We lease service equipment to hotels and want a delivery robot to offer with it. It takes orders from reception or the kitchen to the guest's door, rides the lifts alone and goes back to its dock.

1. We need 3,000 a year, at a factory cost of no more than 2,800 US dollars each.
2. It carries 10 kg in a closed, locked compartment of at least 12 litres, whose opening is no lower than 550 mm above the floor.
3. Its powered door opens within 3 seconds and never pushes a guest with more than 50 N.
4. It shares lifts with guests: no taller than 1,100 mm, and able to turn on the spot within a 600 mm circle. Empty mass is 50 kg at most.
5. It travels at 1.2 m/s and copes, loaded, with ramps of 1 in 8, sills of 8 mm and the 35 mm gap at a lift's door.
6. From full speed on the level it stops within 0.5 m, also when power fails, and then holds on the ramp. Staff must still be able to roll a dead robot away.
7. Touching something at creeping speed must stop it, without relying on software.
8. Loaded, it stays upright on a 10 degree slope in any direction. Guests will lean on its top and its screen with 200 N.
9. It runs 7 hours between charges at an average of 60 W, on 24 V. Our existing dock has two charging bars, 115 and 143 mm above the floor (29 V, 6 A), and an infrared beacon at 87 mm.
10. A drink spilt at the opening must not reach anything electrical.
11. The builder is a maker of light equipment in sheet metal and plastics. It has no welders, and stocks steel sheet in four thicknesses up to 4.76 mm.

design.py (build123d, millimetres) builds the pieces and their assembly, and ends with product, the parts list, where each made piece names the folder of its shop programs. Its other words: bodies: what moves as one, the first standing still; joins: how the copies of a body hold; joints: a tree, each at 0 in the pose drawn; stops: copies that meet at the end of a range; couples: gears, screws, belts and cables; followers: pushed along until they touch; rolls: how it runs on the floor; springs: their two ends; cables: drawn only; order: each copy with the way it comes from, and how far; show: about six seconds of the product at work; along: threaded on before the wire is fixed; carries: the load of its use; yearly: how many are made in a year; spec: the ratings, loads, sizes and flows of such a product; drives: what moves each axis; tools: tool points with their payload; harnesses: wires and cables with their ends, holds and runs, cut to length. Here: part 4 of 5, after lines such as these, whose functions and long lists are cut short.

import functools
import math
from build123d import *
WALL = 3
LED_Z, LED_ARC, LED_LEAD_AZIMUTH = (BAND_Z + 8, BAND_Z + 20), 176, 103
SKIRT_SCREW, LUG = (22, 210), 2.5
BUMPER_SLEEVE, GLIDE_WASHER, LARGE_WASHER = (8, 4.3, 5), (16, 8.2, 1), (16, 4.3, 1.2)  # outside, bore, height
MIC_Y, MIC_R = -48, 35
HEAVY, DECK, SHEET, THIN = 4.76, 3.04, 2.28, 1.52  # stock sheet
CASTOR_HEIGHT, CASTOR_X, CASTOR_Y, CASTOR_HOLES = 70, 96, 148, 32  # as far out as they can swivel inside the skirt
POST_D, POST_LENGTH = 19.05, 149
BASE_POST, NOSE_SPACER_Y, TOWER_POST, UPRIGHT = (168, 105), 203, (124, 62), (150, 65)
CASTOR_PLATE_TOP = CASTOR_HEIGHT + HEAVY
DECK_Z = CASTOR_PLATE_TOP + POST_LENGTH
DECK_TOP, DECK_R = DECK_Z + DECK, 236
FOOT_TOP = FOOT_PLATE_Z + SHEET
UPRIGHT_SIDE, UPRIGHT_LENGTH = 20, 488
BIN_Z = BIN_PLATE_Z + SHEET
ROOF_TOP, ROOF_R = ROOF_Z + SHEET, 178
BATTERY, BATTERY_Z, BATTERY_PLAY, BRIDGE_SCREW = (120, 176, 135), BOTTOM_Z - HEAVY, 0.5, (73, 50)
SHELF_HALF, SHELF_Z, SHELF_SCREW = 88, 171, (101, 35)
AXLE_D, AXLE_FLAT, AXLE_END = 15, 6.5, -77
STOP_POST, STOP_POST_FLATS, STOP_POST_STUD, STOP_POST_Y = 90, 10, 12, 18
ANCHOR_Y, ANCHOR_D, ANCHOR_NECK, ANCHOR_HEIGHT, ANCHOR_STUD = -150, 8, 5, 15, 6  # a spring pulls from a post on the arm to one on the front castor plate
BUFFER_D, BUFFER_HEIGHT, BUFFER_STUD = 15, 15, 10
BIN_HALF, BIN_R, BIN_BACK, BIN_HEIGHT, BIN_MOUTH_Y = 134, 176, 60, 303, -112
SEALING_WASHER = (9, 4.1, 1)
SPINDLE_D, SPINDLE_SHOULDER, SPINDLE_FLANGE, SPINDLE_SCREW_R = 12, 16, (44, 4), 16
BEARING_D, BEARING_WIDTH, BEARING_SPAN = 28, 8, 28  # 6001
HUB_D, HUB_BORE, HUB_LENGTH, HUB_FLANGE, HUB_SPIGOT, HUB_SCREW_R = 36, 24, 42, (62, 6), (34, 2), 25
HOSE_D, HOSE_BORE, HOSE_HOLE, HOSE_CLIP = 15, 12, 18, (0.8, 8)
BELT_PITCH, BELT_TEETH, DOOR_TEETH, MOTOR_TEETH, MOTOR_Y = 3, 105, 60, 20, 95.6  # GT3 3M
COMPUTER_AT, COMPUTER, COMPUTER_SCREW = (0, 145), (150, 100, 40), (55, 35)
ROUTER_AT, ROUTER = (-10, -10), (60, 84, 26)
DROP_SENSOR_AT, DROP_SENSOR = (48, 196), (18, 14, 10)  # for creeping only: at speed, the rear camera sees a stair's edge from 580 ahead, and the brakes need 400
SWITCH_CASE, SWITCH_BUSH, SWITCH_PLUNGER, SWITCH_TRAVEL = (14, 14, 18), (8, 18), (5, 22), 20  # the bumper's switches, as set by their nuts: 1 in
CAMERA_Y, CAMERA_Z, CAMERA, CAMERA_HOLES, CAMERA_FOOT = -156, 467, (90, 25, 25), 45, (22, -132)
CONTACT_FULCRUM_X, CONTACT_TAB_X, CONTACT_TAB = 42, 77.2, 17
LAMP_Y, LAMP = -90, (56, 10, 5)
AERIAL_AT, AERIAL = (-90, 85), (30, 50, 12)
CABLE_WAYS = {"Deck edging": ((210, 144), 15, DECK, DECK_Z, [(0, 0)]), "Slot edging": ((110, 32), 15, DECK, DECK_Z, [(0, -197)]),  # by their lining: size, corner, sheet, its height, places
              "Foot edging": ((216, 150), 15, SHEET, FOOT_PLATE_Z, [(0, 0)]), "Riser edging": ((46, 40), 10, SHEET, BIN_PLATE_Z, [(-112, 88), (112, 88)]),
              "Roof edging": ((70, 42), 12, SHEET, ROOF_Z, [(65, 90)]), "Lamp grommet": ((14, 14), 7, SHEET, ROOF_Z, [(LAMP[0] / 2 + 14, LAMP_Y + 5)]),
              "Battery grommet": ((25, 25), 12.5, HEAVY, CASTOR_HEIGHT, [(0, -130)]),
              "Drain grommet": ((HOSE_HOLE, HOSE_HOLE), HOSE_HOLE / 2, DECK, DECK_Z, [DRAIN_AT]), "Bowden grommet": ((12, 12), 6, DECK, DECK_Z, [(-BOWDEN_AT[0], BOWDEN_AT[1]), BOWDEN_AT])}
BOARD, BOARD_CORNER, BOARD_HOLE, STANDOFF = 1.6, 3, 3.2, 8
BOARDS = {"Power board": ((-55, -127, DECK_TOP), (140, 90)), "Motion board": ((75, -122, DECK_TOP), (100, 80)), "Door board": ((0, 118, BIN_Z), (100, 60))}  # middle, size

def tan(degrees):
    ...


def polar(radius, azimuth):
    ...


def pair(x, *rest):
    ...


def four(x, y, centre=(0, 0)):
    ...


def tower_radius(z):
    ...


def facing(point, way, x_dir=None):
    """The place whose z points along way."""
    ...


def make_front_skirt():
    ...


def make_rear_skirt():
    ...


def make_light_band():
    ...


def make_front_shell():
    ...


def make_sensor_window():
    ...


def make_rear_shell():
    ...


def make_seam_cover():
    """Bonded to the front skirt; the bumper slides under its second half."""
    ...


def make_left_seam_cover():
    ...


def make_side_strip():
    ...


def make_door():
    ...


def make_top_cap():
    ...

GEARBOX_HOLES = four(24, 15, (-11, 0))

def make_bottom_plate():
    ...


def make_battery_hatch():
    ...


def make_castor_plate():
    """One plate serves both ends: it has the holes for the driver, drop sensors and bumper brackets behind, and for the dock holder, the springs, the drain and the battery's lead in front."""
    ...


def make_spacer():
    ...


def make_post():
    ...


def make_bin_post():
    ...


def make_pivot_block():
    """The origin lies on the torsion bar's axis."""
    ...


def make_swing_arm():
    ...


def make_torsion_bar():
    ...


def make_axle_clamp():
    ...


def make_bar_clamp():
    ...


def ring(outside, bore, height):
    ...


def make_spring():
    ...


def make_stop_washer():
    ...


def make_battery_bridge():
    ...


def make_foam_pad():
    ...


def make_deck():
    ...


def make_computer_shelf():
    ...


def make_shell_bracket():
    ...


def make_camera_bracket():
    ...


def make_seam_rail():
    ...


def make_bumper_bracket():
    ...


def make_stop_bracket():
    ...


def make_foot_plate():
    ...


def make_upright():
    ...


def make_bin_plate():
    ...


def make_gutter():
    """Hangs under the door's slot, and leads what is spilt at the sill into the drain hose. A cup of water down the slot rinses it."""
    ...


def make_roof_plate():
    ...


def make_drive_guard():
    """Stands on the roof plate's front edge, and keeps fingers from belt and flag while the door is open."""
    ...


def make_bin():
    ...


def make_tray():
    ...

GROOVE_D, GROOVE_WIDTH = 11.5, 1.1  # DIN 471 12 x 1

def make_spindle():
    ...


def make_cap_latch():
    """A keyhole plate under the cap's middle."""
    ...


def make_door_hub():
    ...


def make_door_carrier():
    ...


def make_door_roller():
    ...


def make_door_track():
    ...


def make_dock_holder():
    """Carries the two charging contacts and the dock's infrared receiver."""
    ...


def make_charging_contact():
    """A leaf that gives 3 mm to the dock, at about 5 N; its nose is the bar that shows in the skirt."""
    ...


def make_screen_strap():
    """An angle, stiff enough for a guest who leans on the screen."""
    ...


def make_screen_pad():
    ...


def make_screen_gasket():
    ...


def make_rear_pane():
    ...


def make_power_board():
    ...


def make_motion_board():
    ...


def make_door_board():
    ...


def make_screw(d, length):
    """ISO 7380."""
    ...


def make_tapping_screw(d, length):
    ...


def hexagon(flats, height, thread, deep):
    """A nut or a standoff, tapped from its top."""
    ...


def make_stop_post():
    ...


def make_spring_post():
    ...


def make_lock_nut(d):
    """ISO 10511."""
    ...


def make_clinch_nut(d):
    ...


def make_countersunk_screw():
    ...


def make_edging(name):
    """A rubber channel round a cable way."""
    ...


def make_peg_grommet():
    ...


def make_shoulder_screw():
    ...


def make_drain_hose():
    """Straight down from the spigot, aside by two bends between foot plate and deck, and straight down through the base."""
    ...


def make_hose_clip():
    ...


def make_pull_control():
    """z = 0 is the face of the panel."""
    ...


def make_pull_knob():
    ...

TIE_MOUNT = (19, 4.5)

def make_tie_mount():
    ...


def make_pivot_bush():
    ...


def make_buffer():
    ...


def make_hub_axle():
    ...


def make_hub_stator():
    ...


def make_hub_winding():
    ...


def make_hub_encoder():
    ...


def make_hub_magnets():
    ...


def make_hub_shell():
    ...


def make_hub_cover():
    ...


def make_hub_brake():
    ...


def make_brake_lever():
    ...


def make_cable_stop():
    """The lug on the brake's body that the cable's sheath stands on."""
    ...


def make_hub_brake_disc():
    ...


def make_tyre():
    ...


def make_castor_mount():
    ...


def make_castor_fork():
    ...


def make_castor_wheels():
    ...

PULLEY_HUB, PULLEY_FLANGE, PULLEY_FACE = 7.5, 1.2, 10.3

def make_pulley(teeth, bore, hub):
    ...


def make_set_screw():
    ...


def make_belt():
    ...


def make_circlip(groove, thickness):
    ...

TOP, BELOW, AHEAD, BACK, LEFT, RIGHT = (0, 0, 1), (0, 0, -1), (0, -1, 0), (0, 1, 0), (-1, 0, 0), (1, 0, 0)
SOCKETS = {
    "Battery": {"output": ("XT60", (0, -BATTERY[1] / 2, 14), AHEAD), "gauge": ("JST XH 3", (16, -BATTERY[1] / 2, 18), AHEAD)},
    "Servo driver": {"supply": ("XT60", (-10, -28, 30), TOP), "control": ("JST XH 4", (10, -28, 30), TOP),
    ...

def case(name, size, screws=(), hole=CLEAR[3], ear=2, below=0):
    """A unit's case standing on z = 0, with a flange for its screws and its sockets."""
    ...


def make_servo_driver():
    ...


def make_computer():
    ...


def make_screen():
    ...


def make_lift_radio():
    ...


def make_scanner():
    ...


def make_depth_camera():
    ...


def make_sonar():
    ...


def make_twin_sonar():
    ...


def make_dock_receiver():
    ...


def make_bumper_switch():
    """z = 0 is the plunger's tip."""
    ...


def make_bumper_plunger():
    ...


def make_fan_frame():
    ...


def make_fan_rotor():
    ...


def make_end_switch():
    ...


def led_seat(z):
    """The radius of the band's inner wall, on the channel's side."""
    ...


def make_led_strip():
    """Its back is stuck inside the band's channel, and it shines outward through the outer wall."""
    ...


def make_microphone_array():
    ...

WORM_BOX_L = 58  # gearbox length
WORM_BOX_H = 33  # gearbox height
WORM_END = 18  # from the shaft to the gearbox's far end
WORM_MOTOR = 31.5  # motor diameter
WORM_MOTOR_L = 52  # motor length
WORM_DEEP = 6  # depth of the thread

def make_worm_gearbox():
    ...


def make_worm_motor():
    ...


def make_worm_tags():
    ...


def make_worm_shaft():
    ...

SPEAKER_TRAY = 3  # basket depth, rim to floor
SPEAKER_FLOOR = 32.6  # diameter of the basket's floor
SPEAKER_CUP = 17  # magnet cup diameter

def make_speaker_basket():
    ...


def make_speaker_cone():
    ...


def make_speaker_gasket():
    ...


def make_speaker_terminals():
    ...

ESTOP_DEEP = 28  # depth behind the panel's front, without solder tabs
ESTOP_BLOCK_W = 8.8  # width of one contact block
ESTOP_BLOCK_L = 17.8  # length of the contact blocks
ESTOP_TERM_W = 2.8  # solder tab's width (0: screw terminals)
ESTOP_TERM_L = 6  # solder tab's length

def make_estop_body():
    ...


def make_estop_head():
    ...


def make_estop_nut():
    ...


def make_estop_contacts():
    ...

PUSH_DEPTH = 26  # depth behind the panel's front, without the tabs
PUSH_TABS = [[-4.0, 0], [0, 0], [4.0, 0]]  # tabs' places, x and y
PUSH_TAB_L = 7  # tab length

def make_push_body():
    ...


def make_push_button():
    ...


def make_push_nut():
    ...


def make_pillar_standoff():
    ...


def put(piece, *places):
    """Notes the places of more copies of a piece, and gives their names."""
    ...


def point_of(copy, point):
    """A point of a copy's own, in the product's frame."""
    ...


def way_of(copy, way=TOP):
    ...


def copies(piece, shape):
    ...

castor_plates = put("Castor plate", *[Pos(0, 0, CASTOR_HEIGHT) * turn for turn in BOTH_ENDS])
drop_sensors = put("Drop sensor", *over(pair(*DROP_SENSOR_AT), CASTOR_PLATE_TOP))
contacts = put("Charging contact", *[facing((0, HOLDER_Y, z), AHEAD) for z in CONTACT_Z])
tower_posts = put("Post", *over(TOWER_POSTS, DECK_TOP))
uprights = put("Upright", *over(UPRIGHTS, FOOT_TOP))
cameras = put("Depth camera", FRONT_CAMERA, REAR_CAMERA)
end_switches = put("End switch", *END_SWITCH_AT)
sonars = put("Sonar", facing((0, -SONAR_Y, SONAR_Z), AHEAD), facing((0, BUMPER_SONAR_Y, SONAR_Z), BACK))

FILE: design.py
# Wiring. The nets of each loom's housing, from pin 1 on:
PINS = {
    "trunk": ["+24V", "GND", "CANH", "CANL", "STOP_OUT", "STOP_BACK", "KEY", "RELEASE"],
    "link": ["+5V", "GND", "DOCK_SENSE", "PACK_SENSE", "DRIVE_SENSE", "DRIVE_ON", "STOP_SENSE", "PRECHARGE_ON", "BRAKES_OFF", "GND", "CANL", "CANH"],
    "12 V": ["+12V", "GND"] * 4,
    "rear sensors": ["+5V", "DROP_LEFT", "GND", "+5V", "DROP_RIGHT", "GND", "BUMPER", "GND", "+5V", "REAR_TRIG", "REAR_ECHO", "GND"],
    "data": ["CANH", "CANL", "GND", "BUMPER", "TX", "RX", "GND"],
    "front sensors": ["+5V", "FRONT_TRIG", "FRONT_ECHO", "GND", "+5V", "BEACON", "GND"],
    "light band": ["+5V", "LIGHT", "GND"] * 2,
    "roof": ["MOTOR_A", "MOTOR_B", "+5V", "DOOR_SHUT", "GND", "+5V", "DOOR_OPEN", "GND", "+12V", "LAMP"],
    "screen": ["+12V", "GND"],
    "rear shell": ["STOP_OUT", "STOP_BACK", "STOP_SEEN", "GND", "KEY", "GND", "+5V", "TWIN_TRIG", "TWIN_ECHO", "GND", "STOP_OUT", "RELEASE"],
    "brake": ["BRAKE", "GND"],
    "gauge": ["CANH", "CANL", "GND"],
}
TIE_MOUNTS = {}  # the copy that each is stuck on


def plug(copy, socket):
    kind, at, way = SOCKETS[copy.rpartition("-")[0]][socket]
    return {**lead(copy, at, way, kind), "row": way_of(copy, facing(at, way).x_axis.direction)}


def lead(copy, at, way, by="lead", **more):
    """A wire's end at a point of a copy's own."""
    return {"on": copy, "by": by, "at": point_of(copy, at), "out": way_of(copy, way), **more}


def tags(copy, way, *points):
    return lead(copy, sum(map(Vector, points), Vector()) / len(points), way, "solder", pins={str(n): point_of(copy, p) for n, p in enumerate(points, 1)})


def header(board, ref):
    return {"board": f"{board} board-1", "ref": ref}


def mount(on, point, normal, along, bundle):
    """A cable tie through a self-adhesive mount."""
    copy, = put("Tie mount", facing(point, normal, along))
    TIE_MOUNTS[copy] = on
    return {"tie": copy, "at": point_of(copy, (0, 0, TIE_MOUNT[1] + bundle / 2)), "along": list(along)}


def on_bin(x, z, bundle):
    return mount("Bin-1", (x, BIN_BACK + (z - BIN_Z) * tan(1), z), (0, 1, -tan(1)), (0, tan(1), 1), bundle)


def climb(side, bundle, above):
    """Ties on a rear post, which stands in the scanner's blind sector, and on the upright over it."""
    post, upright, (x, y) = tower_posts[2 + side], uprights[2 + side], UPRIGHT
    ties = {"post": (post, TOWER_POST[0] - (POST_D + bundle) / 2, TOWER_POST[1], 320), "low": (upright, x - (UPRIGHT_SIDE + bundle) / 2, y, 450),
            "waist": (upright, x - (UPRIGHT_SIDE + bundle) / 2, y, 510), "middle": (upright, x - 5, y + (UPRIGHT_SIDE + above) / 2, 640)}
    return {name: {"tie": copy, "at": [side * u, v, z], "along": [0, 0, 1]} for name, (copy, u, v, z) in ties.items()}


def wires(housing, start, *branches):
    """A loom's wires in the order of its housing's pins. A branch: end, number of wires, size, amps, and the end's first pin if it isn't 1."""
    pins, rows = iter(enumerate(PINS[housing], 1)), []
    for end, count, size, amps, *first in branches:
        for n, (pin, net) in enumerate([next(pins) for _ in range(count)], *first or [1]):
            supply = net.startswith(("GND", "+", "MOTOR", "BRAKE", "RELEASE", "STOP_OUT", "STOP_BACK"))
            colour = "black" if net == "GND" else "red" if net[0] == "+" else ("yellow", "green", "white", "blue", "orange", "violet")[pin % 6]
            rows.append([net, f"{start}.{pin}", f"{end}.{n}", f"{size} {colour}", amps if supply else 0.05])
    return rows


def supply_pair(net, start, end, size, amps):
    return [["GND", f"{start}.1", f"{end}.1", f"{size} silicone black", amps], [net, f"{start}.2", f"{end}.2", f"{size} silicone red", amps]]


def covered(cover, *via):
    return {"via": list(via), "cover": cover}


def cable(kind, d, start, end, amps=0.1):
    return {"kind": kind, "d": d, "from": start, "to": end, "amps": amps}


def motor_lead(n, side, s):
    signals = zip(("+5V", "A", "B", "HALL_U", "HALL_V", "HALL_W", "GND"), ("red", "white", "orange", "yellow", "green", "blue", "black"))
    to_board = [225, [-80, -32, 150], [-80, -48, 228], [-76, -70, 268]] if s < 0 else [280, [80, -32, 150], [58, -52, 222], [10, -62, 262], [-24, -76, 272]]
    return {"name": f"{side.capitalize()} motor lead", "after": "Servo driver-1",
            "ends": {"motor": lead(f"Hub axle-{n}", (0, 0, AXLE_END), BELOW), "phases": plug("Servo driver-1", f"{side} phases"), "encoder": plug("Servo driver-1", f"{side} encoder"),
                     "brake": {**header("Power", f"J{7 + n}"), "after": "@deck", "keyed": "either header serves either brake"}},
            "holds": {"plate": mount(castor_plates[1], (s * 88, 102, CASTOR_PLATE_TOP), TOP, BACK, 7.5), "bridge": mount("Battery bridge-1", (s * BRIDGE_X, 10, 120), (s, 0, 0), AHEAD, 3)},
            "runs": [covered("sleeve", "motor", 135, [s * 78, 12, 84], [s * 76, 50, 84], "plate"),
                     ["plate", 135, [s * 92, 128, 105], [s * 78, 122, 140], [s * 55, 114, 138], "phases"], covered("twisted", "plate", 125, [s * 92, 142, 98], [s * 70, 142, 128], "encoder"),
                     covered("twisted", "plate", 165, [s * 104, 122, 98], [s * 96, 80, 116], "bridge", *to_board, "brake")],
            "wires": [*[[f"PHASE_{phase}", f"motor.{k}", f"phases.{k}", f"AWG18 silicone {colour}", 7] for k, (phase, colour) in enumerate(zip("UVW", ("yellow", "green", "blue")), 1)],
                      *[[net, f"motor.{k + 3}", f"encoder.{k}", f"AWG28 flex {colour}", 0.05] for k, (net, colour) in enumerate(signals, 1)], *wires("brake", "brake", ("motor", 2, "AWG24 flex", 0.3, 11))]}


def speaker_lead(n, side, s):
    pads = [(x, -(SPEAKER_FLOOR + SPEAKER_CUP) / 4, -SPEAKER_TRAY - 1.3) for x, in pair(0.1 * SPEAKER_CUP)]
    return {"name": f"{side.capitalize()} speaker lead", "after": "Screen-1", "ends": {"screen": plug("Screen-1", f"{side} speaker"), "speaker": tags(f"Speaker terminals-{n}", BELOW, *pads)},
            "runs": [covered("twisted", "screen", 80, [s * 108, 80, 936], [s * 128, 60, 924], "speaker")],
            "wires": [["SOUND_A", "screen.1", "speaker.1", "AWG26 red", 0.35], ["SOUND_B", "screen.2", "speaker.2", "AWG26 black", 0.35]]}


BRIDGE_X, SLOPE = BATTERY[0] / 2 + BATTERY_PLAY + THIN, (0, 0.6, -0.8)
LED_LEAD = polar(led_seat(sum(LED_Z) / 2), LED_LEAD_AZIMUTH)

# Rails: VBAT, the pack's 24 V, 15 A behind its own 20 A fuse. Its plug J1 and the fuses are reached with the rear shell off.
#   VDRIVE 24 V, 12 A (20 A for seconds): F1 15 A, relay K1, Drive supply, servo driver. It is measured, so that a welded K1 is found.
#     Before K1 closes, Q4 precharges it for 0.2 s at most, through F5 0.3 A and 10 ohm.
#   DOCK 29 V, 6 A: contacts, Dock lead, ideal diode, F2 10 A. The contacts are never live, and a robot that is flat or switched off charges too.
#   +24V, 3.6 A: F3 5 A and Q1, which the power button switches; Right riser to the door board.
#   BRAKE 24 V, 0.6 A: F4 1.1 A, stop button, relay K2, motor leads. Without it, springs put both brakes on.
#   +12V, 2.4 A: power board, 12 V loom to computer, scanner, fan and router. +12V, 0.8 A: door board, Head loom to screen and lamp.
#   +5V, 1.4 A: power board, Board link to the motion board, Light lead and both sensor looms.
# Hub motors, their Hall sensors and encoders: servo driver, by the motor leads; it takes its orders over CAN (Data loom). The pack reports its charge and heat on the same bus (Gauge lead).
# Door motor and end switches: door board, Head loom. Bumper switches (in series, closed at rest), drop sensors, low sonars and dock receiver: motion board, sensor looms.
#   While the bumper's line is closed, it keeps Q5 and Q6 of the motion board on, through which DRIVE_ON and BRAKES_OFF hold K1 and K2 (Board link). It goes on to the driver's limit input too (Data loom).
# Stop button: one contact feeds K1, K2 and the brakes (Rear shell loom, Right riser); the other blocks the door's bridge by Q2 and Q3 of the door board.
# Release button: while it is held, it lifts the brakes past the stop button and K2, so that a robot that the button or the bumper has stopped can be pushed.
# Without power the hand release lifts them. Before each trip the motors pull against the brakes with K2 open, which finds a knob that was left out.
HARNESSES = [
    motor_lead(1, "left", -1), motor_lead(2, "right", 1),
    {"name": "Battery lead", "after": "Battery-1", "ends": {"pack": plug("Battery-1", "output"), "board": {**header("Power", "J1"), "keyed": "pins on the board, where the drive's has sockets"}},
     "holds": {"deck": mount("Deck-1", (-42, -160, DECK_Z), BELOW, AHEAD, 8)},
     "runs": [covered("braid", "pack", 230, [0, -122, 52], [0, -130, 73], [-18, -122, 140], [-40, -122, 195], "deck", 180, [-42, -196, 226], [-42, -204, 272], [-45, -182, 298], "board")], "wires": supply_pair("VBAT", "pack", "board", "AWG12", 15)},
    {"name": "Gauge lead", "after": "Battery-1", "ends": {"board": header("Power", "J7"), "pack": plug("Battery-1", "gauge")}, "holds": {"deck": mount("Deck-1", (-20, -160, DECK_Z), BELOW, AHEAD, 3)},
     "runs": [covered("twisted", "pack", 230, [12, -118, 52], [7, -128, 73], [0, -124, 140], [-18, -128, 200], "deck", 120, [-22, -192, 226], [-26, -184, 268], "board")], "wires": wires("gauge", "board", ("pack", 3, "AWG26", 0.05))},
    {"name": "Drive supply", "after": "@deck", "ends": {"board": {**header("Power", "J2"), "keyed": "sockets on the board"}, "driver": plug("Servo driver-1", "supply")},
     "holds": {"front": mount("Battery bridge-1", (-BRIDGE_X, -48, 152), LEFT, SLOPE, 7), "rear": mount("Battery bridge-1", (-BRIDGE_X, 50, 138), LEFT, BACK, 7)},
     "runs": [["board", 185, [-55, -75, 284], [-70, -60, 240], "front", 110, "rear", 140, [-60, 100, 152], [-25, 112, 156], "driver"]], "wires": supply_pair("VDRIVE", "board", "driver", "AWG14", 12)},
    {"name": "Dock lead", "after": "@deck",
     "ends": {"board": header("Power", "J3"), **{pole: lead(contact, (CONTACT_TAB_X, 0, -CONTACT_TAB), BELOW, "spade 6.3") for pole, contact in zip(("plus", "minus"), contacts)}},
     "holds": {"fork": {"at": [12, -198, 185], "along": [0, 0, -1]}},
     "runs": [covered("braid", "board", 140, [-4, -180, 280], [8, -195, 240], "fork"), ["fork", 115, [28, -180, 152], [62, -170, 144], "plus"], ["fork", 140, [22, -184, 130], [60, -170, 116], "minus"]],
     "wires": [["GND", "board.1", "minus.1", "AWG16 silicone black", 6], ["DOCK", "board.2", "plus.1", "AWG16 silicone red", 6]]},
    {"name": "12 V loom", "after": "@deck",
     "ends": {"board": header("Power", "J6"), "computer": plug("Computer-1", "supply"), "scanner": plug("Scanner-1", "supply"), "fan": lead("Fan frame-1", (20, -10, 5), RIGHT), "router": plug("Router-1", "supply")},
     "holds": {"side": mount("Deck-1", (-117, -10, DECK_TOP), TOP, BACK, 5), "rear": mount("Deck-1", (-84, 86, DECK_TOP), TOP, RIGHT, 4.5)},
     "runs": [covered("tape", "board", 115, [-96, -76, 266], [-108, -50, 240], "side", 115, [-108, 40, 236], [-104, 76, 235], "rear"), ["side", 110, [-100, 17, 233], [-92, 18, 205], [-78, 15, 187], "router"],
              ["rear", 100, [-62, 72, 235], [-62, 50, 218], [-66, 56, 197], "computer"], ["rear", 90, [-40, 90, 233], [-28, 104, 232], "fan"], ["rear", 115, [-30, 88, 238], [-14, 112, 246], "scanner"]],
     "wires": wires("12 V", "board", ("computer", 2, "AWG22", 1.7), ("scanner", 2, "AWG24", 0.35), ("fan", 2, "AWG24", 0.1), ("router", 2, "AWG24", 0.25))},
    {"name": "Board link", "after": "Motion board-1", "ends": {"power": header("Power", "J5"), "motion": header("Motion", "J1")},
     "runs": [["power", 75, [20, -125, 275], "motion"]], "wires": wires("link", "power", ("motion", 12, "AWG24", 1.4))},
    {"name": "Rear sensor loom", "after": "@deck",
     "ends": {"board": header("Motion", "J2"), "left": {**plug(drop_sensors[0], "io"), "keyed": "length"}, "right": {**plug(drop_sensors[1], "io"), "keyed": "length"},
              **{f"bumper {n}": {**plug(f"Bumper switch-{n}", "io"), "keyed": "length"} for n in (1, 2)}, "sonar": plug(sonars[1], "io")},
     "holds": {"front": mount("Battery bridge-1", (BRIDGE_X, -48, 152), RIGHT, SLOPE, 5), "rear": mount("Battery bridge-1", (BRIDGE_X, 50, 132), RIGHT, BACK, 5),
               "shelf": mount("Computer shelf-1", (28, 180, SHELF_Z), BELOW, LEFT, 5)},
     "runs": [covered("tape", "board", 160, [96, -74, 266], [90, -60, 232], "front", 110, "rear", 170, [72, 110, 158], [62, 168, 162], "shelf"),
              ["shelf", 135, [-25, 190, 150], "left"], ["shelf", 120, [5, 190, 145], [40, 196, 115], "right"], ["shelf", 120, [-25, 198, 160], [-8, 216, 172], "sonar"],
              ["shelf", 160, [-40, 165, 160], [-82, 140, 152], "bumper 1"], ["shelf", 160, [4, 166, 156], [40, 146, 152], [82, 140, 150], "bumper 2"]],
     "wires": wires("rear sensors", "board", ("left", 3, "AWG26", 0.05), ("right", 3, "AWG26", 0.05), ("bumper 1", 1, "AWG26", 0.05), ("bumper 2", 1, "AWG26", 0.05), ("sonar", 4, "AWG26", 0.05))
              + [["BUMPER_LINK", "bumper 1.2", "bumper 2.2", "AWG26 white", 0.05]]},
    {"name": "Front sensor loom", "after": "@deck", "ends": {"board": header("Motion", "J4"), "sonar": plug(sonars[0], "io"), "receiver": plug("Dock receiver-1", "io")},
     "holds": {"deck": mount("Deck-1", (21.5, -169, DECK_Z), BELOW, LEFT, 4)},
     "runs": [covered("tape", "board", 130, [50, -172, 264], [44, -190, 228], [42, -176, 212], "deck"), ["deck", 110, [-18, -175, 200], [-8, -200, 178], "sonar"],
              ["deck", 170, [-14, -175, 190], [-6, -208, 125], [0, -226, 110], "receiver"]],
     "wires": wires("front sensors", "board", ("sonar", 4, "AWG26", 0.05), ("receiver", 3, "AWG26", 0.05))},
    {"name": "Data loom", "after": "@deck", "ends": {"board": header("Motion", "J3"), "driver": plug("Servo driver-1", "control"), "computer": plug("Computer-1", "serial")},
     "holds": {name: mount("Battery bridge-1", (BRIDGE_X, y, 157), RIGHT, BACK, 3) for name, y in (("front", -15), ("bridge", 45))},
     "runs": [covered("twisted", "board", 175, [68, -74, 266], [80, -56, 235], [74, -42, 172], "front", 65, "bridge"), covered("twisted", "bridge", 145, [62, 100, 152], [20, 110, 140], "driver"),
              covered("twisted", "bridge", 75, [68, 68, 172], [63, 76, 193], "computer")],
     "wires": wires("data", "board", ("driver", 4, "AWG26", 0.05), ("computer", 3, "AWG26", 0.05))},
    {"name": "Scanner cable", "after": "@deck", "ends": {"computer": plug("Computer-1", "scanner"), "scanner": plug("Scanner-1", "data")},
     "runs": [["computer", 140, [14, 44, 220], [14, 75, 251], "scanner"]], "cables": [cable("Cat6 slim patch cable", 3.8, "computer", "scanner")]},
    {"name": "Router cable", "after": "@deck", "ends": {"computer": plug("Computer-1", "router"), "router": plug("Router-1", "computer")},
     "runs": [["router", 115, [70, 8, 190], [48, 45, 192], "computer"]], "cables": [cable("Cat6 slim patch cable", 3.8, "computer", "router")]},
    {"name": "Radio cable", "after": "@tower", "ends": {"computer": plug("Computer-1", "radio"), "radio": plug("Lift radio-1", "usb")},
     "runs": [["computer", 240, [-28, 44, 225], [-28, 50, 360], "radio"]], "cables": [cable("USB cable", 3.5, "computer", "radio", 0.2)]},

    {"name": "Front camera cable", "after": "@tower", "ends": {"computer": plug("Computer-1", "front camera"), "camera": plug(cameras[0], "usb")},
     "holds": {"plate": mount("Foot plate-1", (40, -95, FOOT_TOP), TOP, AHEAD, 4)},
     "runs": [["computer", 280, [-8, 42, 222], [32, -42, 362], "plate", 110, [38, -155, 396], "camera"]], "cables": [cable("USB cable", 4, "computer", "camera", 0.4)]},
    {"name": "Left riser", "after": "@roof", "holds": {**climb(-1, 6.5, 6.5), "high": on_bin(-88, 760, 6.5)},
     "ends": {"computer": plug("Computer-1", "rear camera"), "camera": plug(cameras[1], "usb"), "router": plug("Router-1", "aerial"), "aerial": lead("Aerial-1", (0, AERIAL[1] / 2, 7), BACK)},
     "runs": [["computer", 170, [-54, 44, 218], [-100, 56, 270], "post"], ["router", 205, [-84, -30, 205], [-98, 40, 262], "post"],
              ["post", 150, [-99, 61, 377], "low", 62, "waist", 145, [-126, 78, 561], "middle", 140, "high"],
              ["high", 165, [-48, 128, 828], "camera"], ["high", 185, [-88, 115, 812], [-90, 150, 856], "aerial"]],
     "cables": [cable("USB cable", 4, "computer", "camera", 0.4), cable("coax RG174", 2.8, "router", "aerial")]},
    {"name": "Right riser", "after": "@roof", "holds": {**climb(1, 8, 4), "high": on_bin(100, 770, 4), "fork": {"at": [122, 85, 580], "along": [0, 0, 1]}},
     "ends": {"power": header("Power", "J4"), "door": header("Door", "J1"), "router": plug("Router-1", "screen"), "screen": plug("Screen-1", "data")},
     "runs": [covered("twisted", "power", 260, [5, -70, 282], [90, 45, 268], "post"), ["router", 210, [80, -26, 205], [100, 45, 262], "post"], covered("braid", "post", 150, [98, 61, 377], "low", 62, "waist", 80, "fork"),
              covered("twisted", "fork", 150, [100, 98, 622], [52, 120, 620], "door"), ["fork", 68, "middle", 145, "high", 198, [100, 125, 815], [76, 95, 860], "screen"]],
     "wires": wires("trunk", "power", ("door", 8, "AWG22", 1.2)), "cables": [cable("Cat6 slim patch cable", 3.8, "router", "screen")]},
    {"name": "Head loom", "after": "@roof",
     "ends": {"roof": header("Door", "J2"), "supply": header("Door", "J3"), "screen": plug("Screen-1", "supply"), "lamp": lead("Bin lamp-1", (LAMP[0] / 2, 0, 3), RIGHT),
              "motor": tags("Door motor tags-1", LEFT, *[(WORM_END - WORM_BOX_L - WORM_MOTOR_L - 8, y, -WORM_BOX_H / 2) for y, in pair(0.33 * WORM_MOTOR)]),
              "shut": lead(end_switches[0], (7, 0, 10), RIGHT), "open": lead(end_switches[1], (7, 0, 10), RIGHT)},
     "holds": {"low": on_bin(2, 675, 5), "right": on_bin(45, 795, 5), "left": on_bin(-58, 790, 3),
               "side": mount("Roof plate-1", (95, 45, ROOF_TOP), TOP, AHEAD, 4), "front": mount("Roof plate-1", (70, -58, ROOF_TOP), TOP, LEFT, 3)},
     "runs": [["roof", 105, "low"], ["supply", 105, "low"], covered("tape", "low", 135, "right"), covered("twisted", "low", 140, "left", 120, [-122, 84, 830], "motor"), ["right", 192, [42, 125, 832], [45, 92, 880], "screen"],
              covered("tape", "right", 140, [82, 84, 855], [90, 74, 878], "side"), ["side", 55, [88, 24, 878], "shut"], ["side", 125, [96, -40, 875], "front"],
              ["front", 115, [30, -74, 880], [-12, -84, 879], "open"], ["front", 65, [48, -74, 877], [43, -85, 866], "lamp"]],
     "wires": wires("roof", "roof", ("motor", 2, "AWG22", 0.85), ("shut", 3, "AWG26", 0.05), ("open", 3, "AWG26", 0.05), ("lamp", 2, "AWG26", 0.1)) + wires("screen", "supply", ("screen", 2, "AWG22", 0.7))},
    {"name": "Light lead", "after": "@rear band",
     "ends": {"board": header("Motion", "J5"), "front": lead("LED strip-1", (-LED_LEAD[0], LED_LEAD[1], sum(LED_Z) / 2), RIGHT, "solder", row=list(TOP)),
              "rear": lead("LED strip-2", (*LED_LEAD, sum(LED_Z) / 2), LEFT, "solder", row=list(TOP))},
     "holds": {name: mount("Deck-1", (186, y, DECK_TOP), TOP, BACK, 4) for name, y in (("deck", -80), ("side", 20))},
     "runs": [covered("tape", "board", 150, [115, -152, 264], [175, -118, 240], "deck"), ["deck", 60, [198, -55, 240], "front"], ["deck", 105, "side", 65, [196, 46, 240], "rear"]],
     "wires": wires("light band", "board", ("front", 3, "AWG24", 0.6), ("rear", 3, "AWG24", 0.6))},
    speaker_lead(1, "left", -1), speaker_lead(2, "right", 1),
    {"name": "Microphone lead", "after": "Screen-1", "ends": {"screen": plug("Screen-1", "microphones"), "array": lead("Microphone array-1", (*polar(MIC_R + 7, 155), -1.5), BACK)},
     "runs": [covered("twisted", "array", 38, "screen")],
     "wires": [[net, f"array.{k}", f"screen.{k}", f"AWG28 {colour}", 0.1] for k, (net, colour) in enumerate((("VBUS", "red"), ("DM", "white"), ("DP", "green"), ("GND", "black")), 1)]},
    {"name": "Rear shell loom", "after": "Stop contacts-1",
     "ends": {"board": {**header("Door", "J4"), "after": "@rear shell"}, "sonar": plug("Twin sonar-1", "io"),
              "stop": tags("Stop contacts-1", BELOW, *[(x, y, -ESTOP_DEEP - ESTOP_TERM_L) for x, y in four(ESTOP_BLOCK_W / 2, ESTOP_BLOCK_L / 2 - 0.8 * ESTOP_TERM_W)]),
              **{end: tags(f"{switch} switch-1", BELOW, *[(x, y, -PUSH_DEPTH - PUSH_TAB_L) for x, y in PUSH_TABS[:2]]) for end, switch in (("key", "Power"), ("release", "Release"))}},
     "holds": {name: {"by": "tape", "on": "Rear shell-1", "at": [*polar(tower_radius(z) - WALL - bundle / 2, 167), z], "along": [0, 0, 1]} for name, z, bundle in (("low", 640, 5), ("high", 770, 3))},
     "runs": [covered("tape", "board", 160, [15, 150, 615], [55, 180, 595], "low"), ["low", 130, [35, 160, 665], [5, 142, 640], "key"], ["low", 140, [38, 160, 690], [10, 138, 704], "stop"],
              ["low", 135, [36, 160, 680], [8, 138, 668], "release"], ["low", 135, "high", 115, [28, 165, 812], [4, 158, 827], "sonar"]],
     "wires": wires("rear shell", "board", ("stop", 4, "AWG24", 0.7), ("key", 2, "AWG26", 0.05), ("sonar", 4, "AWG26", 0.05), ("release", 2, "AWG24", 0.6))},
]

if __name__ == "__main__":
    assembly = Compound(children=[
        *copies("Front skirt", make_front_skirt()),  # Front skirt
        *copies("Rear skirt", make_rear_skirt()),  # Rear skirt
        *copies("Light band", make_light_band()),  # Light band
        *copies("Front shell", make_front_shell()),  # Front shell
        *copies("Rear shell", make_rear_shell()),  # Rear shell
        *copies("Side strip", make_side_strip()),  # Side strip
        *copies("Seam cover", make_seam_cover()),  # Seam cover
        *copies("Left seam cover", make_left_seam_cover()),  # Left seam cover
        *copies("Sensor window", make_sensor_window()),  # Sensor window
        *copies("Rear pane", make_rear_pane()),  # Rear pane
        *copies("Top cap", make_top_cap()),  # Top cap
        *copies("Door", make_door()),  # Door
        *copies("Bin", make_bin()),  # Bin
        *copies("Tray", make_tray()),  # Tray
        *copies("Door track", make_door_track()),  # Door track
        *copies("Dock holder", make_dock_holder()),  # Dock holder
        *copies("Drive guard", make_drive_guard()),  # Drive guard
        *copies("Gutter", make_gutter()),  # Gutter
        *copies("Battery hatch", make_battery_hatch()),  # Battery hatch
        *copies("Stop bracket", make_stop_bracket()),  # Stop bracket
        *copies("Bottom plate", make_bottom_plate()),  # Bottom plate
        *copies("Castor plate", make_castor_plate()),  # Castor plate
        *copies("Deck", make_deck()),  # Deck
        *copies("Foot plate", make_foot_plate()),  # Foot plate
        *copies("Bin plate", make_bin_plate()),  # Bin plate
        *copies("Roof plate", make_roof_plate()),  # Roof plate
        *copies("Battery bridge", make_battery_bridge()),  # Battery bridge
        *copies("Computer shelf", make_computer_shelf()),  # Computer shelf
        *copies("Shell bracket", make_shell_bracket()),  # Shell bracket
        *copies("Bumper bracket", make_bumper_bracket()),  # Bumper bracket
        *copies("Camera bracket", make_camera_bracket()),  # Camera bracket
        *copies("Seam rail", make_seam_rail()),  # Seam rail
        *copies("Door carrier", make_door_carrier()),  # Door carrier
        *copies("Screen strap", make_screen_strap()),  # Screen strap
        *copies("Cap latch", make_cap_latch()),  # Cap latch
        *copies("Charging contact", make_charging_contact()),  # Charging contact
        *copies("Spacer", make_spacer()),  # Spacer
        *copies("Post", make_post()),  # Post
        *copies("Bin post", make_bin_post()),  # Bin post
        *copies("Upright", make_upright()),  # Upright
        *copies("Pivot block", make_pivot_block()),  # Pivot block
        *copies("Swing arm", make_swing_arm()),  # Swing arm
        *copies("Torsion bar", make_torsion_bar()),  # Torsion bar
        *copies("Bar clamp", make_bar_clamp()),  # Bar clamp
        *copies("Axle clamp", make_axle_clamp()),  # Axle clamp
        *copies("Spring", make_spring()),  # Spring
        *copies("Stop washer", make_stop_washer()),  # Stop washer
        *copies("Foam pad", make_foam_pad()),  # Foam pad
        *copies("Screen pad", make_screen_pad()),  # Screen pad
        *copies("Screen gasket", make_screen_gasket()),  # Screen gasket
        *copies("Spindle", make_spindle()),  # Spindle
        *copies("Door hub", make_door_hub()),  # Door hub
        *copies("Door roller", make_door_roller()),  # Door roller
        *copies("Power board", make_power_board()),  # Power board
        *copies("Motion board", make_motion_board()),  # Motion board
        *copies("Door board", make_door_board()),  # Door board
        *copies("Hub axle", make_hub_axle()),  # Hub axle
        *copies("Hub stator", make_hub_stator()),  # Hub stator
        *copies("Hub winding", make_hub_winding()),  # Hub winding
        *copies("Hub encoder", make_hub_encoder()),  # Hub encoder
        *copies("Hub magnets", make_hub_magnets()),  # Hub magnets
        *copies("Hub shell", make_hub_shell()),  # Hub shell
        *copies("Hub cover", make_hub_cover()),  # Hub cover
        *copies("Hub brake", make_hub_brake()),  # Hub brake
        *copies("Hub brake disc", make_hub_brake_disc()),  # Hub brake disc
        *copies("Brake lever", make_brake_lever()),  # Brake lever
        *copies("Cable stop", make_cable_stop()),  # Cable stop
        *copies("Tyre", make_tyre()),  # Tyre
        *copies("Castor mount", make_castor_mount()),  # Castor mount
        *copies("Castor fork", make_castor_fork()),  # Castor fork
        *copies("Castor wheels", make_castor_wheels()),  # Castor wheels
        *copies("Pull control", make_pull_control()),  # Pull control
        *copies("Pull knob", make_pull_knob()),  # Pull knob
        *copies("Pull control nut", make_push_nut()),  # Pull control nut
        *copies("Drain hose", make_drain_hose()),  # Drain hose
        *copies("Hose clip", make_hose_clip()),  # Hose clip
        *copies("Sealing washer", ring(*SEALING_WASHER)),  # Sealing washer
        *copies("Tie mount", make_tie_mount()),  # Tie mount
        *copies("Pivot bush", make_pivot_bush()),  # Pivot bush
        *copies("Spring post", make_spring_post()),  # Spring post
        *copies("Buffer", make_buffer()),  # Buffer
        *copies("Door gearbox", make_worm_gearbox()),  # Door gearbox
        *copies("Door motor", make_worm_motor()),  # Door motor
        *copies("Door motor tags", make_worm_tags()),  # Door motor tags
        *copies("Gearbox shaft", make_worm_shaft()),  # Gearbox shaft
        *copies("Belt", make_belt()),  # Belt
        *copies("Circlip", make_circlip(GROOVE_D, 1)),  # Circlip
        *copies("End switch", make_end_switch()),  # End switch
        *copies("Servo driver", make_servo_driver()),  # Servo driver
        *copies("Computer", make_computer()),  # Computer
        *copies("Lift radio", make_lift_radio()),  # Lift radio
        *copies("Scanner", make_scanner()),  # Scanner
        *copies("Depth camera", make_depth_camera()),  # Depth camera
        *copies("Sonar", make_sonar()),  # Sonar
        *copies("Twin sonar", make_twin_sonar()),  # Twin sonar
        *copies("Dock receiver", make_dock_receiver()),  # Dock receiver
        *copies("Fan frame", make_fan_frame()),  # Fan frame
        *copies("Fan rotor", make_fan_rotor()),  # Fan rotor
        *copies("LED strip", make_led_strip()),  # LED strip
        *copies("Speaker basket", make_speaker_basket()),  # Speaker basket
        *copies("Speaker cone", make_speaker_cone()),  # Speaker cone
        *copies("Speaker gasket", make_speaker_gasket()),  # Speaker gasket
        *copies("Speaker terminals", make_speaker_terminals()),  # Speaker terminals
        *copies("Microphone array", make_microphone_array()),  # Microphone array
        *copies("Stop body", make_estop_body()),  # Stop body
        *copies("Stop head", make_estop_head()),  # Stop head
        *copies("Stop contacts", make_estop_contacts()),  # Stop contacts
        *copies("Stop nut", make_estop_nut()),  # Stop nut
        *copies("Power switch", make_push_body()),  # Power switch
        *copies("Power button", make_push_button()),  # Power button
        *copies("Power switch nut", make_push_nut()),  # Power switch nut
        *copies("Release switch", make_push_body()),  # Release switch
        *copies("Release button", make_push_button()),  # Release button
        *copies("Release switch nut", make_push_nut()),  # Release switch nut
        *copies("Shoulder screw", make_shoulder_screw()),  # Shoulder screw
        *copies("Set screw", make_set_screw()),  # Set screw
        *copies("Hub bearing", ring(32, AXLE_D, 9)),  # Hub bearing
        *copies("Bearing inner ring", ring(17.1, SPINDLE_D, BEARING_WIDTH)),  # Bearing inner ring
        *copies("Bearing outer ring", ring(BEARING_D, 17.2, BEARING_WIDTH)),  # Bearing outer ring
        *copies("Door pulley", make_pulley(DOOR_TEETH, HUB_D, 50)),  # Door pulley
        *copies("Motor pulley", make_pulley(MOTOR_TEETH, 8, 18)),  # Motor pulley
        *copies("Bumper switch", make_bumper_switch()),  # Bumper switch
        *copies("Bumper plunger", make_bumper_plunger()),  # Bumper plunger
        *copies("Switch nut", hexagon(13, 4, SWITCH_BUSH[0], 4)),  # Switch nut
        *copies("Bumper sleeve", ring(*BUMPER_SLEEVE)),  # Bumper sleeve
        *copies("Glide washer", ring(*GLIDE_WASHER)),  # Glide washer
        *copies("Band spacer", ring(12, 4.3, LUG)),  # Band spacer
        *copies("Large washer", ring(*LARGE_WASHER)),  # Large washer
        *copies("Battery", case("Battery", BATTERY)),  # Battery
        *copies("Router", case("Router", (ROUTER[1], *ROUTER[::2]), pair(ROUTER[1] / 2 + 5, 0))),  # Router
        *copies("Screen", make_screen()),  # Screen
        *copies("Drop sensor", case("Drop sensor", DROP_SENSOR, pair(DROP_SENSOR[0] / 2 + 5, 0))),  # Drop sensor
        *copies("Bin lamp", case("Bin lamp", LAMP)),  # Bin lamp
        *copies("Aerial", case("Aerial", AERIAL)),  # Aerial
        *copies("Stop post", make_stop_post()),  # Stop post
        *copies("Standoff", make_pillar_standoff()),  # Standoff
        *copies("Nut M3", make_lock_nut(3)),  # Nut M3
        *copies("Nut M4", make_lock_nut(4)),  # Nut M4
        *copies("Nut M5", make_lock_nut(5)),  # Nut M5
        *copies("Nut M6", make_lock_nut(6)),  # Nut M6
        *copies("Clinch nut M3", make_clinch_nut(3)),  # Clinch nut M3
        *copies("Clinch nut M4", make_clinch_nut(4)),  # Clinch nut M4
        *copies("Countersunk screw", make_countersunk_screw()),  # Countersunk screw
        *copies("Bearing spacer", ring(SPINDLE_SHOULDER, SPINDLE_D + 0.2, BEARING_SPAN - BEARING_WIDTH)),  # Bearing spacer
        *copies("Deck edging", make_edging("Deck edging")),  # Deck edging
        *copies("Slot edging", make_edging("Slot edging")),  # Slot edging
        *copies("Foot edging", make_edging("Foot edging")),  # Foot edging
        *copies("Riser edging", make_edging("Riser edging")),  # Riser edging
        *copies("Roof edging", make_edging("Roof edging")),  # Roof edging
        *copies("Lamp grommet", make_edging("Lamp grommet")),  # Lamp grommet
        *copies("Battery grommet", make_edging("Battery grommet")),  # Battery grommet
        *copies("Drain grommet", make_edging("Drain grommet")),  # Drain grommet
        *copies("Bowden grommet", make_edging("Bowden grommet")),  # Bowden grommet
        *copies("Peg grommet", make_peg_grommet()),  # Peg grommet
        *copies("Screw M3x5", make_screw(3, 5)),  # Screw M3x5
        *copies("Screw M3x6", make_screw(3, 6)),  # Screw M3x6
        *copies("Screw M3x10", make_screw(3, 10)),  # Screw M3x10
        *copies("Screw M3x16", make_screw(3, 16)),  # Screw M3x16
        *copies("Screw M4x6", make_screw(4, 6)),  # Screw M4x6
        *copies("Screw M4x8", make_screw(4, 8)),  # Screw M4x8
        *copies("Screw M4x10", make_screw(4, 10)),  # Screw M4x10
        *copies("Screw M4x16", make_screw(4, 16)),  # Screw M4x16
        *copies("Screw M5x10", make_screw(5, 10)),  # Screw M5x10
        *copies("Screw M5x16", make_screw(5, 16)),  # Screw M5x16
        *copies("Screw M6x16", make_screw(6, 16)),  # Screw M6x16
        *copies("Screw M6x25", make_screw(6, 25)),  # Screw M6x25
        *copies("Screw M6x55", make_screw(6, 55)),  # Screw M6x55
        *copies("Tapping screw 2.9x9.5", make_tapping_screw(2.9, 9.5)),  # Tapping screw 2.9x9.5
        *copies("Tapping screw 3.5x13", make_tapping_screw(3.5, 13)),  # Tapping screw 3.5x13
        *copies("Tapping screw 4.2x13", make_tapping_screw(4.2, 13)),  # Tapping screw 4.2x13
    ])


def made(material, finish, *names, **more):
    return {name: {"folder": name.lower().replace(" ", "_"), "material": material, "finish": finish, **more} for name in names}


def bought(what, material, finish, grams, *threads, **more):
    return {"bought": what, "material": material, "finish": finish, "grams": grams, **({"threads": list(threads)} if threads else {}), **more}


def thread(d, start, end, at=(0, 0), male=False):
    return {"male": male, "d": d, "pitch": {3: 0.5, 4: 0.7, 5: 0.8, 6: 1, 8: 1, 16: 1}[d], "from": [*at, start], "to": [*at, end]}


def set_screw_thread(bore, hub):
    return {**thread(4, 0, 0), "from": [bore / 2, 0, PULLEY_HUB / 2], "to": [hub / 2, 0, PULLEY_HUB / 2]}


HUB_MOTOR = "hub servo motor 6.5 inch, brushless, 24 V 150 W, 5 N m, 12 N m peak, Hall sensors and 1024-line encoder, spring-applied brake 4 N m 7 W with hand release lever, bearings 6002-2RS"
CASTOR = "twin-wheel castor 50, ball race, tapped plate 44 x 44, 40 kg"
GEARMOTOR = "worm gear motor 24 V 30 rpm, 1.8 N m, 58 x 40, long shaft 8 x 25"
STOP_BUTTON = "emergency stop button 16 mm, 30 mm head, twist release, 2 NC"
POWER_BUTTON = "panel push button 16 mm, latching, flush, 3 A"
RELEASE_BUTTON = "panel push button 16 mm, momentary, flush, 3 A"
BUMPER_SWITCH = "plunger switch M8 x 1, 1 NC, spring return 8 N, 21 mm travel, opens at 2.5, JST PH socket"
PULL_CONTROL = "turn-to-lock pull control M16 x 1, 15 mm travel, with two Bowden cables and their adjusters"
SPEAKER = "small loudspeaker 40 x 5.5, 8 ohm, 1 W"
FAN = "axial fan 40 x 40 x 10, 12 V 1 W, 11 m3/h"

PIECES = {
    **made("PC-ABS", "white plastic", "Front skirt", "Rear skirt", "Seam cover", "Left seam cover"),
    **made("ABS", "white plastic", "Front shell", "Rear shell", "Top cap", "Bin", "Drive guard"),
    **made("ABS", "dark grey plastic", "Side strip"),
    **made("PC", "#b4dcff plastic", "Light band"),
    **made("PC", "#171c3f plastic", "Door"),
    **made("acrylic", "#15131f plastic", "Sensor window", "Rear pane"),  # passes infrared
    **made("PP", "grey plastic", "Tray", "Gutter"),
    **made("acetal (POM)", "black plastic", "Door track", "Door roller"),
    **made("PA6-GF30", "black plastic", "Dock holder"),
    **made("mild steel S235", "black paint", "Bottom plate", "Castor plate", "Battery hatch"),
    **made("mild steel S235", "white paint", "Roof plate"),
    **made("mild steel S235", "zinc steel", "Deck", "Foot plate", "Bin plate", "Battery bridge", "Computer shelf", "Shell bracket", "Camera bracket", "Seam rail", "Stop bracket", "Bumper bracket",
           "Door carrier", "Screen strap", "Cap latch", "Axle clamp", "Bar clamp"),
    **made("alloy steel 42CrMo4", "blackened steel", "Torsion bar"),
    **made("phosphor bronze", "nickel", "Charging contact", flexible=True),
    **made("aluminium 6061-T6", "aluminium", "Spacer", "Post", "Bin post", "Pivot block", "Swing arm", "Door hub"),
    **made("aluminium 6063-T6", "aluminium", "Upright"),
    **made("free-cutting steel 11SMnPb30", "blackened steel", "Spindle"),
    **made("spring steel", "steel", "Spring"),
    **made("rubber", "black rubber", "Stop washer", "Screen pad"),
    **made("foam", "black foam", "Foam pad", "Screen gasket"),
    **made("FR4", "green", *BOARDS),
    "Hub axle": bought(HUB_MOTOR, "steel", "steel", 125),
    "Hub stator": bought(HUB_MOTOR, "electrical steel", "steel", 780),
    "Hub winding": bought(HUB_MOTOR, "copper", "copper", 430),
    "Hub encoder": bought(HUB_MOTOR, "FR4", "green plastic", 25),
    "Hub magnets": bought(HUB_MOTOR, "NdFeB", "nickel", 200),
    "Hub shell": bought(HUB_MOTOR, "aluminium with steel yoke", "black paint", 780),
    "Hub cover": bought(HUB_MOTOR, "aluminium", "black paint", 130),
    "Hub brake": bought(HUB_MOTOR, "steel", "zinc steel", 440),
    "Brake lever": bought(HUB_MOTOR, "steel", "zinc steel", 45),
    "Cable stop": bought(HUB_MOTOR, "steel", "zinc steel", 16),
    "Hub brake disc": bought(HUB_MOTOR, "aluminium with friction linings", "dark grey paint", 25),
    "Hub bearing": bought(HUB_MOTOR, "bearing steel", "steel", 30),
    "Tyre": bought(HUB_MOTOR, "polyurethane", "black rubber", 450),
    "Castor mount": bought(CASTOR, "zinc steel", "zinc steel", 105, *[thread(5, 0, -4, at) for at in four(CASTOR_HOLES / 2, CASTOR_HOLES / 2)]),
    "Castor fork": bought(CASTOR, "zinc alloy", "zinc steel", 100),
    "Castor wheels": bought(CASTOR, "polyurethane on PA6", "dark grey plastic", 70),
    "Pull control": bought(PULL_CONTROL, "zinc alloy", "nickel", 150, thread(16, 0, -15, male=True)),
    "Pull knob": bought(PULL_CONTROL, "pa6 on steel", "grey plastic", 22),
    "Pull control nut": bought(PULL_CONTROL, "nickel brass", "nickel", 2.4, thread(16, -2, -5)),
    "Drain hose": bought(f"silicone hose {HOSE_BORE} x {HOSE_D}, by the metre", "silicone", "white rubber", 36, flexible=True, tube=HOSE_D),
    "Hose clip": bought(f"one-ear hose clip for {HOSE_D} mm, stainless", "stainless steel 304", "stainless steel", 3),
    "Sealing washer": bought("sealing washer M4, 9 x 1, stainless with bonded EPDM", "stainless steel 304", "stainless steel", 0.3),
    "Pivot bush": bought("flanged plain bush 8 x 10 x 10, flange 15, plastic", "filled pa6 with solid lubricant", "dark grey plastic", 0.55),
    "Spring post": bought(f"post for extension springs, {ANCHOR_D} mm, groove at {ANCHOR_HEIGHT}, stud M6 x {ANCHOR_STUD}", "steel", "blackened steel", 9, thread(6, 0, -ANCHOR_STUD, male=True)),
    "Buffer": bought("rubber bump stop 15 x 15, stud M4 x 10", "rubber on steel", "black rubber", 6, thread(4, 0, -BUFFER_STUD, male=True)),
    "Stop post": bought(f"hexagon standoff {STOP_POST} long, {STOP_POST_FLATS} across flats, stud M6 x {STOP_POST_STUD} and M4 hole", "steel", "zinc steel", round(0.7 * STOP_POST),
                        thread(6, 0, -STOP_POST_STUD, male=True), thread(4, STOP_POST, STOP_POST - BUFFER_STUD - 2)),
    "Door gearbox": bought(GEARMOTOR, "zinc alloy", "zinc alloy", 230, *[thread(4, 0, -WORM_DEEP, at) for at in GEARBOX_HOLES]),
    "Door motor": bought(GEARMOTOR, "nickel steel", "nickel", 160),
    "Door motor tags": bought(GEARMOTOR, "brass", "brass", 0.22),
    "Gearbox shaft": bought(GEARMOTOR, "steel", "steel", 18.7),
    "Door pulley": bought("timing pulley GT3 3M, 60 teeth, 9 mm belt, bored to 36", "aluminium 6061", "aluminium", 72, set_screw_thread(HUB_D, 50)),
    "Motor pulley": bought("timing pulley GT3 3M, 20 teeth, 9 mm belt, bore 8", "aluminium 6061", "aluminium", 11, set_screw_thread(8, 18)),
    "Belt": bought("timing belt GT3 round-tooth 3 mm, 9 wide, endless, 315 long, 105 teeth", "rubber", "black rubber", 6, flexible=True),  # it pulls 157 N at the current limit
    "Bearing inner ring": {"bought": "BEARING 6001"},
    "Bearing outer ring": {"bought": "BEARING 6001"},
    "Bearing spacer": bought("spacer sleeve 12.2 x 16 x 20", "steel", "steel", 13),
    "Circlip": bought("shaft circlip DIN 471 12 x 1, groove 11.5 x 1.1", "spring steel", "blackened steel", 0.5, flexible=True),
    "End switch": bought("slotted photo switch, 5 mm gap, 5 V, open collector, with lead", "PBT", "black plastic", 4),
    "Battery": bought("LiFePO4 battery pack 24 V 20 Ah, with protection board, 20 A fuse, thermistor, coulomb counter on CAN and XT60 socket", "ABS", "#2458a8 plastic", 5000),
    "Servo driver": bought("dual hub servo driver 24 V, 2 x 15 A peak, CAN, 3.3 V limit input", "aluminium", "black paint", 420),
    "Computer": bought("fanless navigation computer 12 V 20 W", "aluminium", "aluminium", 850, *[thread(4, 0, 8, at) for at in four(*COMPUTER_SCREW)]),
    "Router": bought("4G and Wi-Fi router 12 V 3 W", "steel", "dark grey paint", 190),
    "Lift radio": bought("LoRa lift radio with aerial, USB 5 V 1 W", "aluminium", "dark grey paint", 130),
    "Aerial": bought("4G and Wi-Fi aerial, self-adhesive, for metal, with lead", "ABS", "black plastic", 25),
    "Scanner": bought("2D laser scanner, 270 degrees, 25 m, Ethernet, 12 V 4 W", "aluminium", "black paint", 190),
    "Depth camera": bought("depth camera 90 x 25 x 25, USB 5 V 2 W", "aluminium", "dark grey paint", 72, *[thread(3, 0, 5, at) for at in pair(CAMERA_HOLES / 2, 0)]),
    "Sonar": bought("ultrasonic ranger 5 V", "ABS", "black plastic", 12),
    "Twin sonar": bought("ultrasonic ranger with two transducers, 5 V", "ABS", "black plastic", 20),
    "Drop sensor": bought("infrared drop sensor 5 V", "ABS", "black plastic", 5),
    "Dock receiver": bought("infrared dock receiver 38 kHz, 5 V", "PC", "black plastic", 5),
    "Bumper switch": bought(BUMPER_SWITCH, "PBT with brass bush", "black plastic", 10, thread(8, -SWITCH_PLUNGER[1], -SWITCH_PLUNGER[1] - SWITCH_BUSH[1], male=True)),
    "Bumper plunger": bought(BUMPER_SWITCH, "acetal (POM)", "red plastic", 0.8),
    "Switch nut": {"bought": "ISO4035 M8x1"},
    "Bumper sleeve": bought("spacer sleeve 4.3 x 8 x 5", "stainless steel 304", "stainless steel", 1.4),
    "Glide washer": bought("thrust washer 8.2 x 16 x 1, acetal", "acetal (POM)", "white plastic", 0.2),
    "Band spacer": bought(f"spacer sleeve 4.3 x 12 x {LUG}", "aluminium", "aluminium", 0.7),
    "Large washer": bought("large or penny washer M4, 16 x 1.2, zinc steel", "zinc steel", "zinc steel", 1.8),
    "Fan frame": bought(FAN, "PBT", "black plastic", 9),
    "Fan rotor": bought(FAN, "PBT", "black plastic", 6),
    "LED strip": bought("addressable COB LED strip in silicone, self-adhesive, 720 long, 5 V 3 W", "silicone", "#5aa8ff plastic", 25, flexible=True),
    "Bin lamp": bought("LED lamp bar 12 V 1 W, self-adhesive, with lead", "PC", "white plastic", 4),
    "Screen": bought("7 inch touch panel computer with audio amplifier, 12 V 8 W", "glass and steel", "#4fb4e8 plastic", 420),
    "Speaker basket": bought(SPEAKER, "zinc steel", "zinc steel", 10.3),
    "Speaker cone": bought(SPEAKER, "paper or polyester film", "black", 0.32, flexible=True),
    "Speaker gasket": bought(SPEAKER, "grey board", "grey", 0.18),
    "Speaker terminals": bought(SPEAKER, "epoxy board with solder pads", "green", 0.074),
    "Microphone array": bought("circular microphone array 6 + 1, USB 5 V, with lead", "FR4", "black plastic", 22),
    "Stop body": bought(STOP_BUTTON, "pa6", "black plastic", 5, thread(16, -9.5, -0.5, male=True)),
    "Stop head": bought(STOP_BUTTON, "pa6", "red plastic", 6),
    "Stop contacts": bought(STOP_BUTTON, "pa6", "grey plastic", 5),
    "Stop nut": bought(STOP_BUTTON, "pa6", "grey plastic", 1.5, thread(16, -5.9, -2)),
    "Power switch": bought(POWER_BUTTON, "stainless steel 304", "stainless steel", 13.7, thread(16, 0, -15, male=True)),
    "Power button": bought(POWER_BUTTON, "stainless steel 304", "stainless steel", 2.3),
    "Power switch nut": bought(POWER_BUTTON, "nickel brass", "nickel", 2.4, thread(16, -2, -5)),
    "Release switch": bought(RELEASE_BUTTON, "stainless steel 304", "stainless steel", 13.7, thread(16, 0, -15, male=True)),
    "Release button": bought(RELEASE_BUTTON, "stainless steel 304", "stainless steel", 2.3),
    "Release switch nut": bought(RELEASE_BUTTON, "nickel brass", "nickel", 2.4, thread(16, -2, -5)),
    "Shoulder screw": bought("shoulder screw 6 x 10, M5, ISO 7379, 12.9", "steel", "blackened steel", 6, thread(5, 0, -9.5, male=True)),
    "Standoff": bought("male-female hexagon standoff M3 x 8 + 6, 5.5 across flats, brass", "brass", "brass", 1.78, thread(3, -0.75, -6, male=True), thread(3, STANDOFF, STANDOFF - 6)),
    "Tie mount": bought("cable tie mount 19 x 19, self-adhesive", "pa6", "white plastic", 0.8),
    "Peg grommet": bought("rubber grommet for a 6 mm hole, 3.0 mm panel, bore 3", "rubber", "black rubber", 0.2),
    "Set screw": {"bought": "ISO4026 M4x6"},
    "Countersunk screw": {"bought": "ISO10642 M3x6"},
    **{name: bought(f"rubber grommet for a {size[0]} mm hole, {sheet:.1f} mm panel" if "grommet" in name else f"rubber edge trim for {sheet:.1f} mm sheet, by the metre", "rubber", "black rubber", sum(size) / 40)
       for name, (size, _, sheet, *_) in CABLE_WAYS.items()},
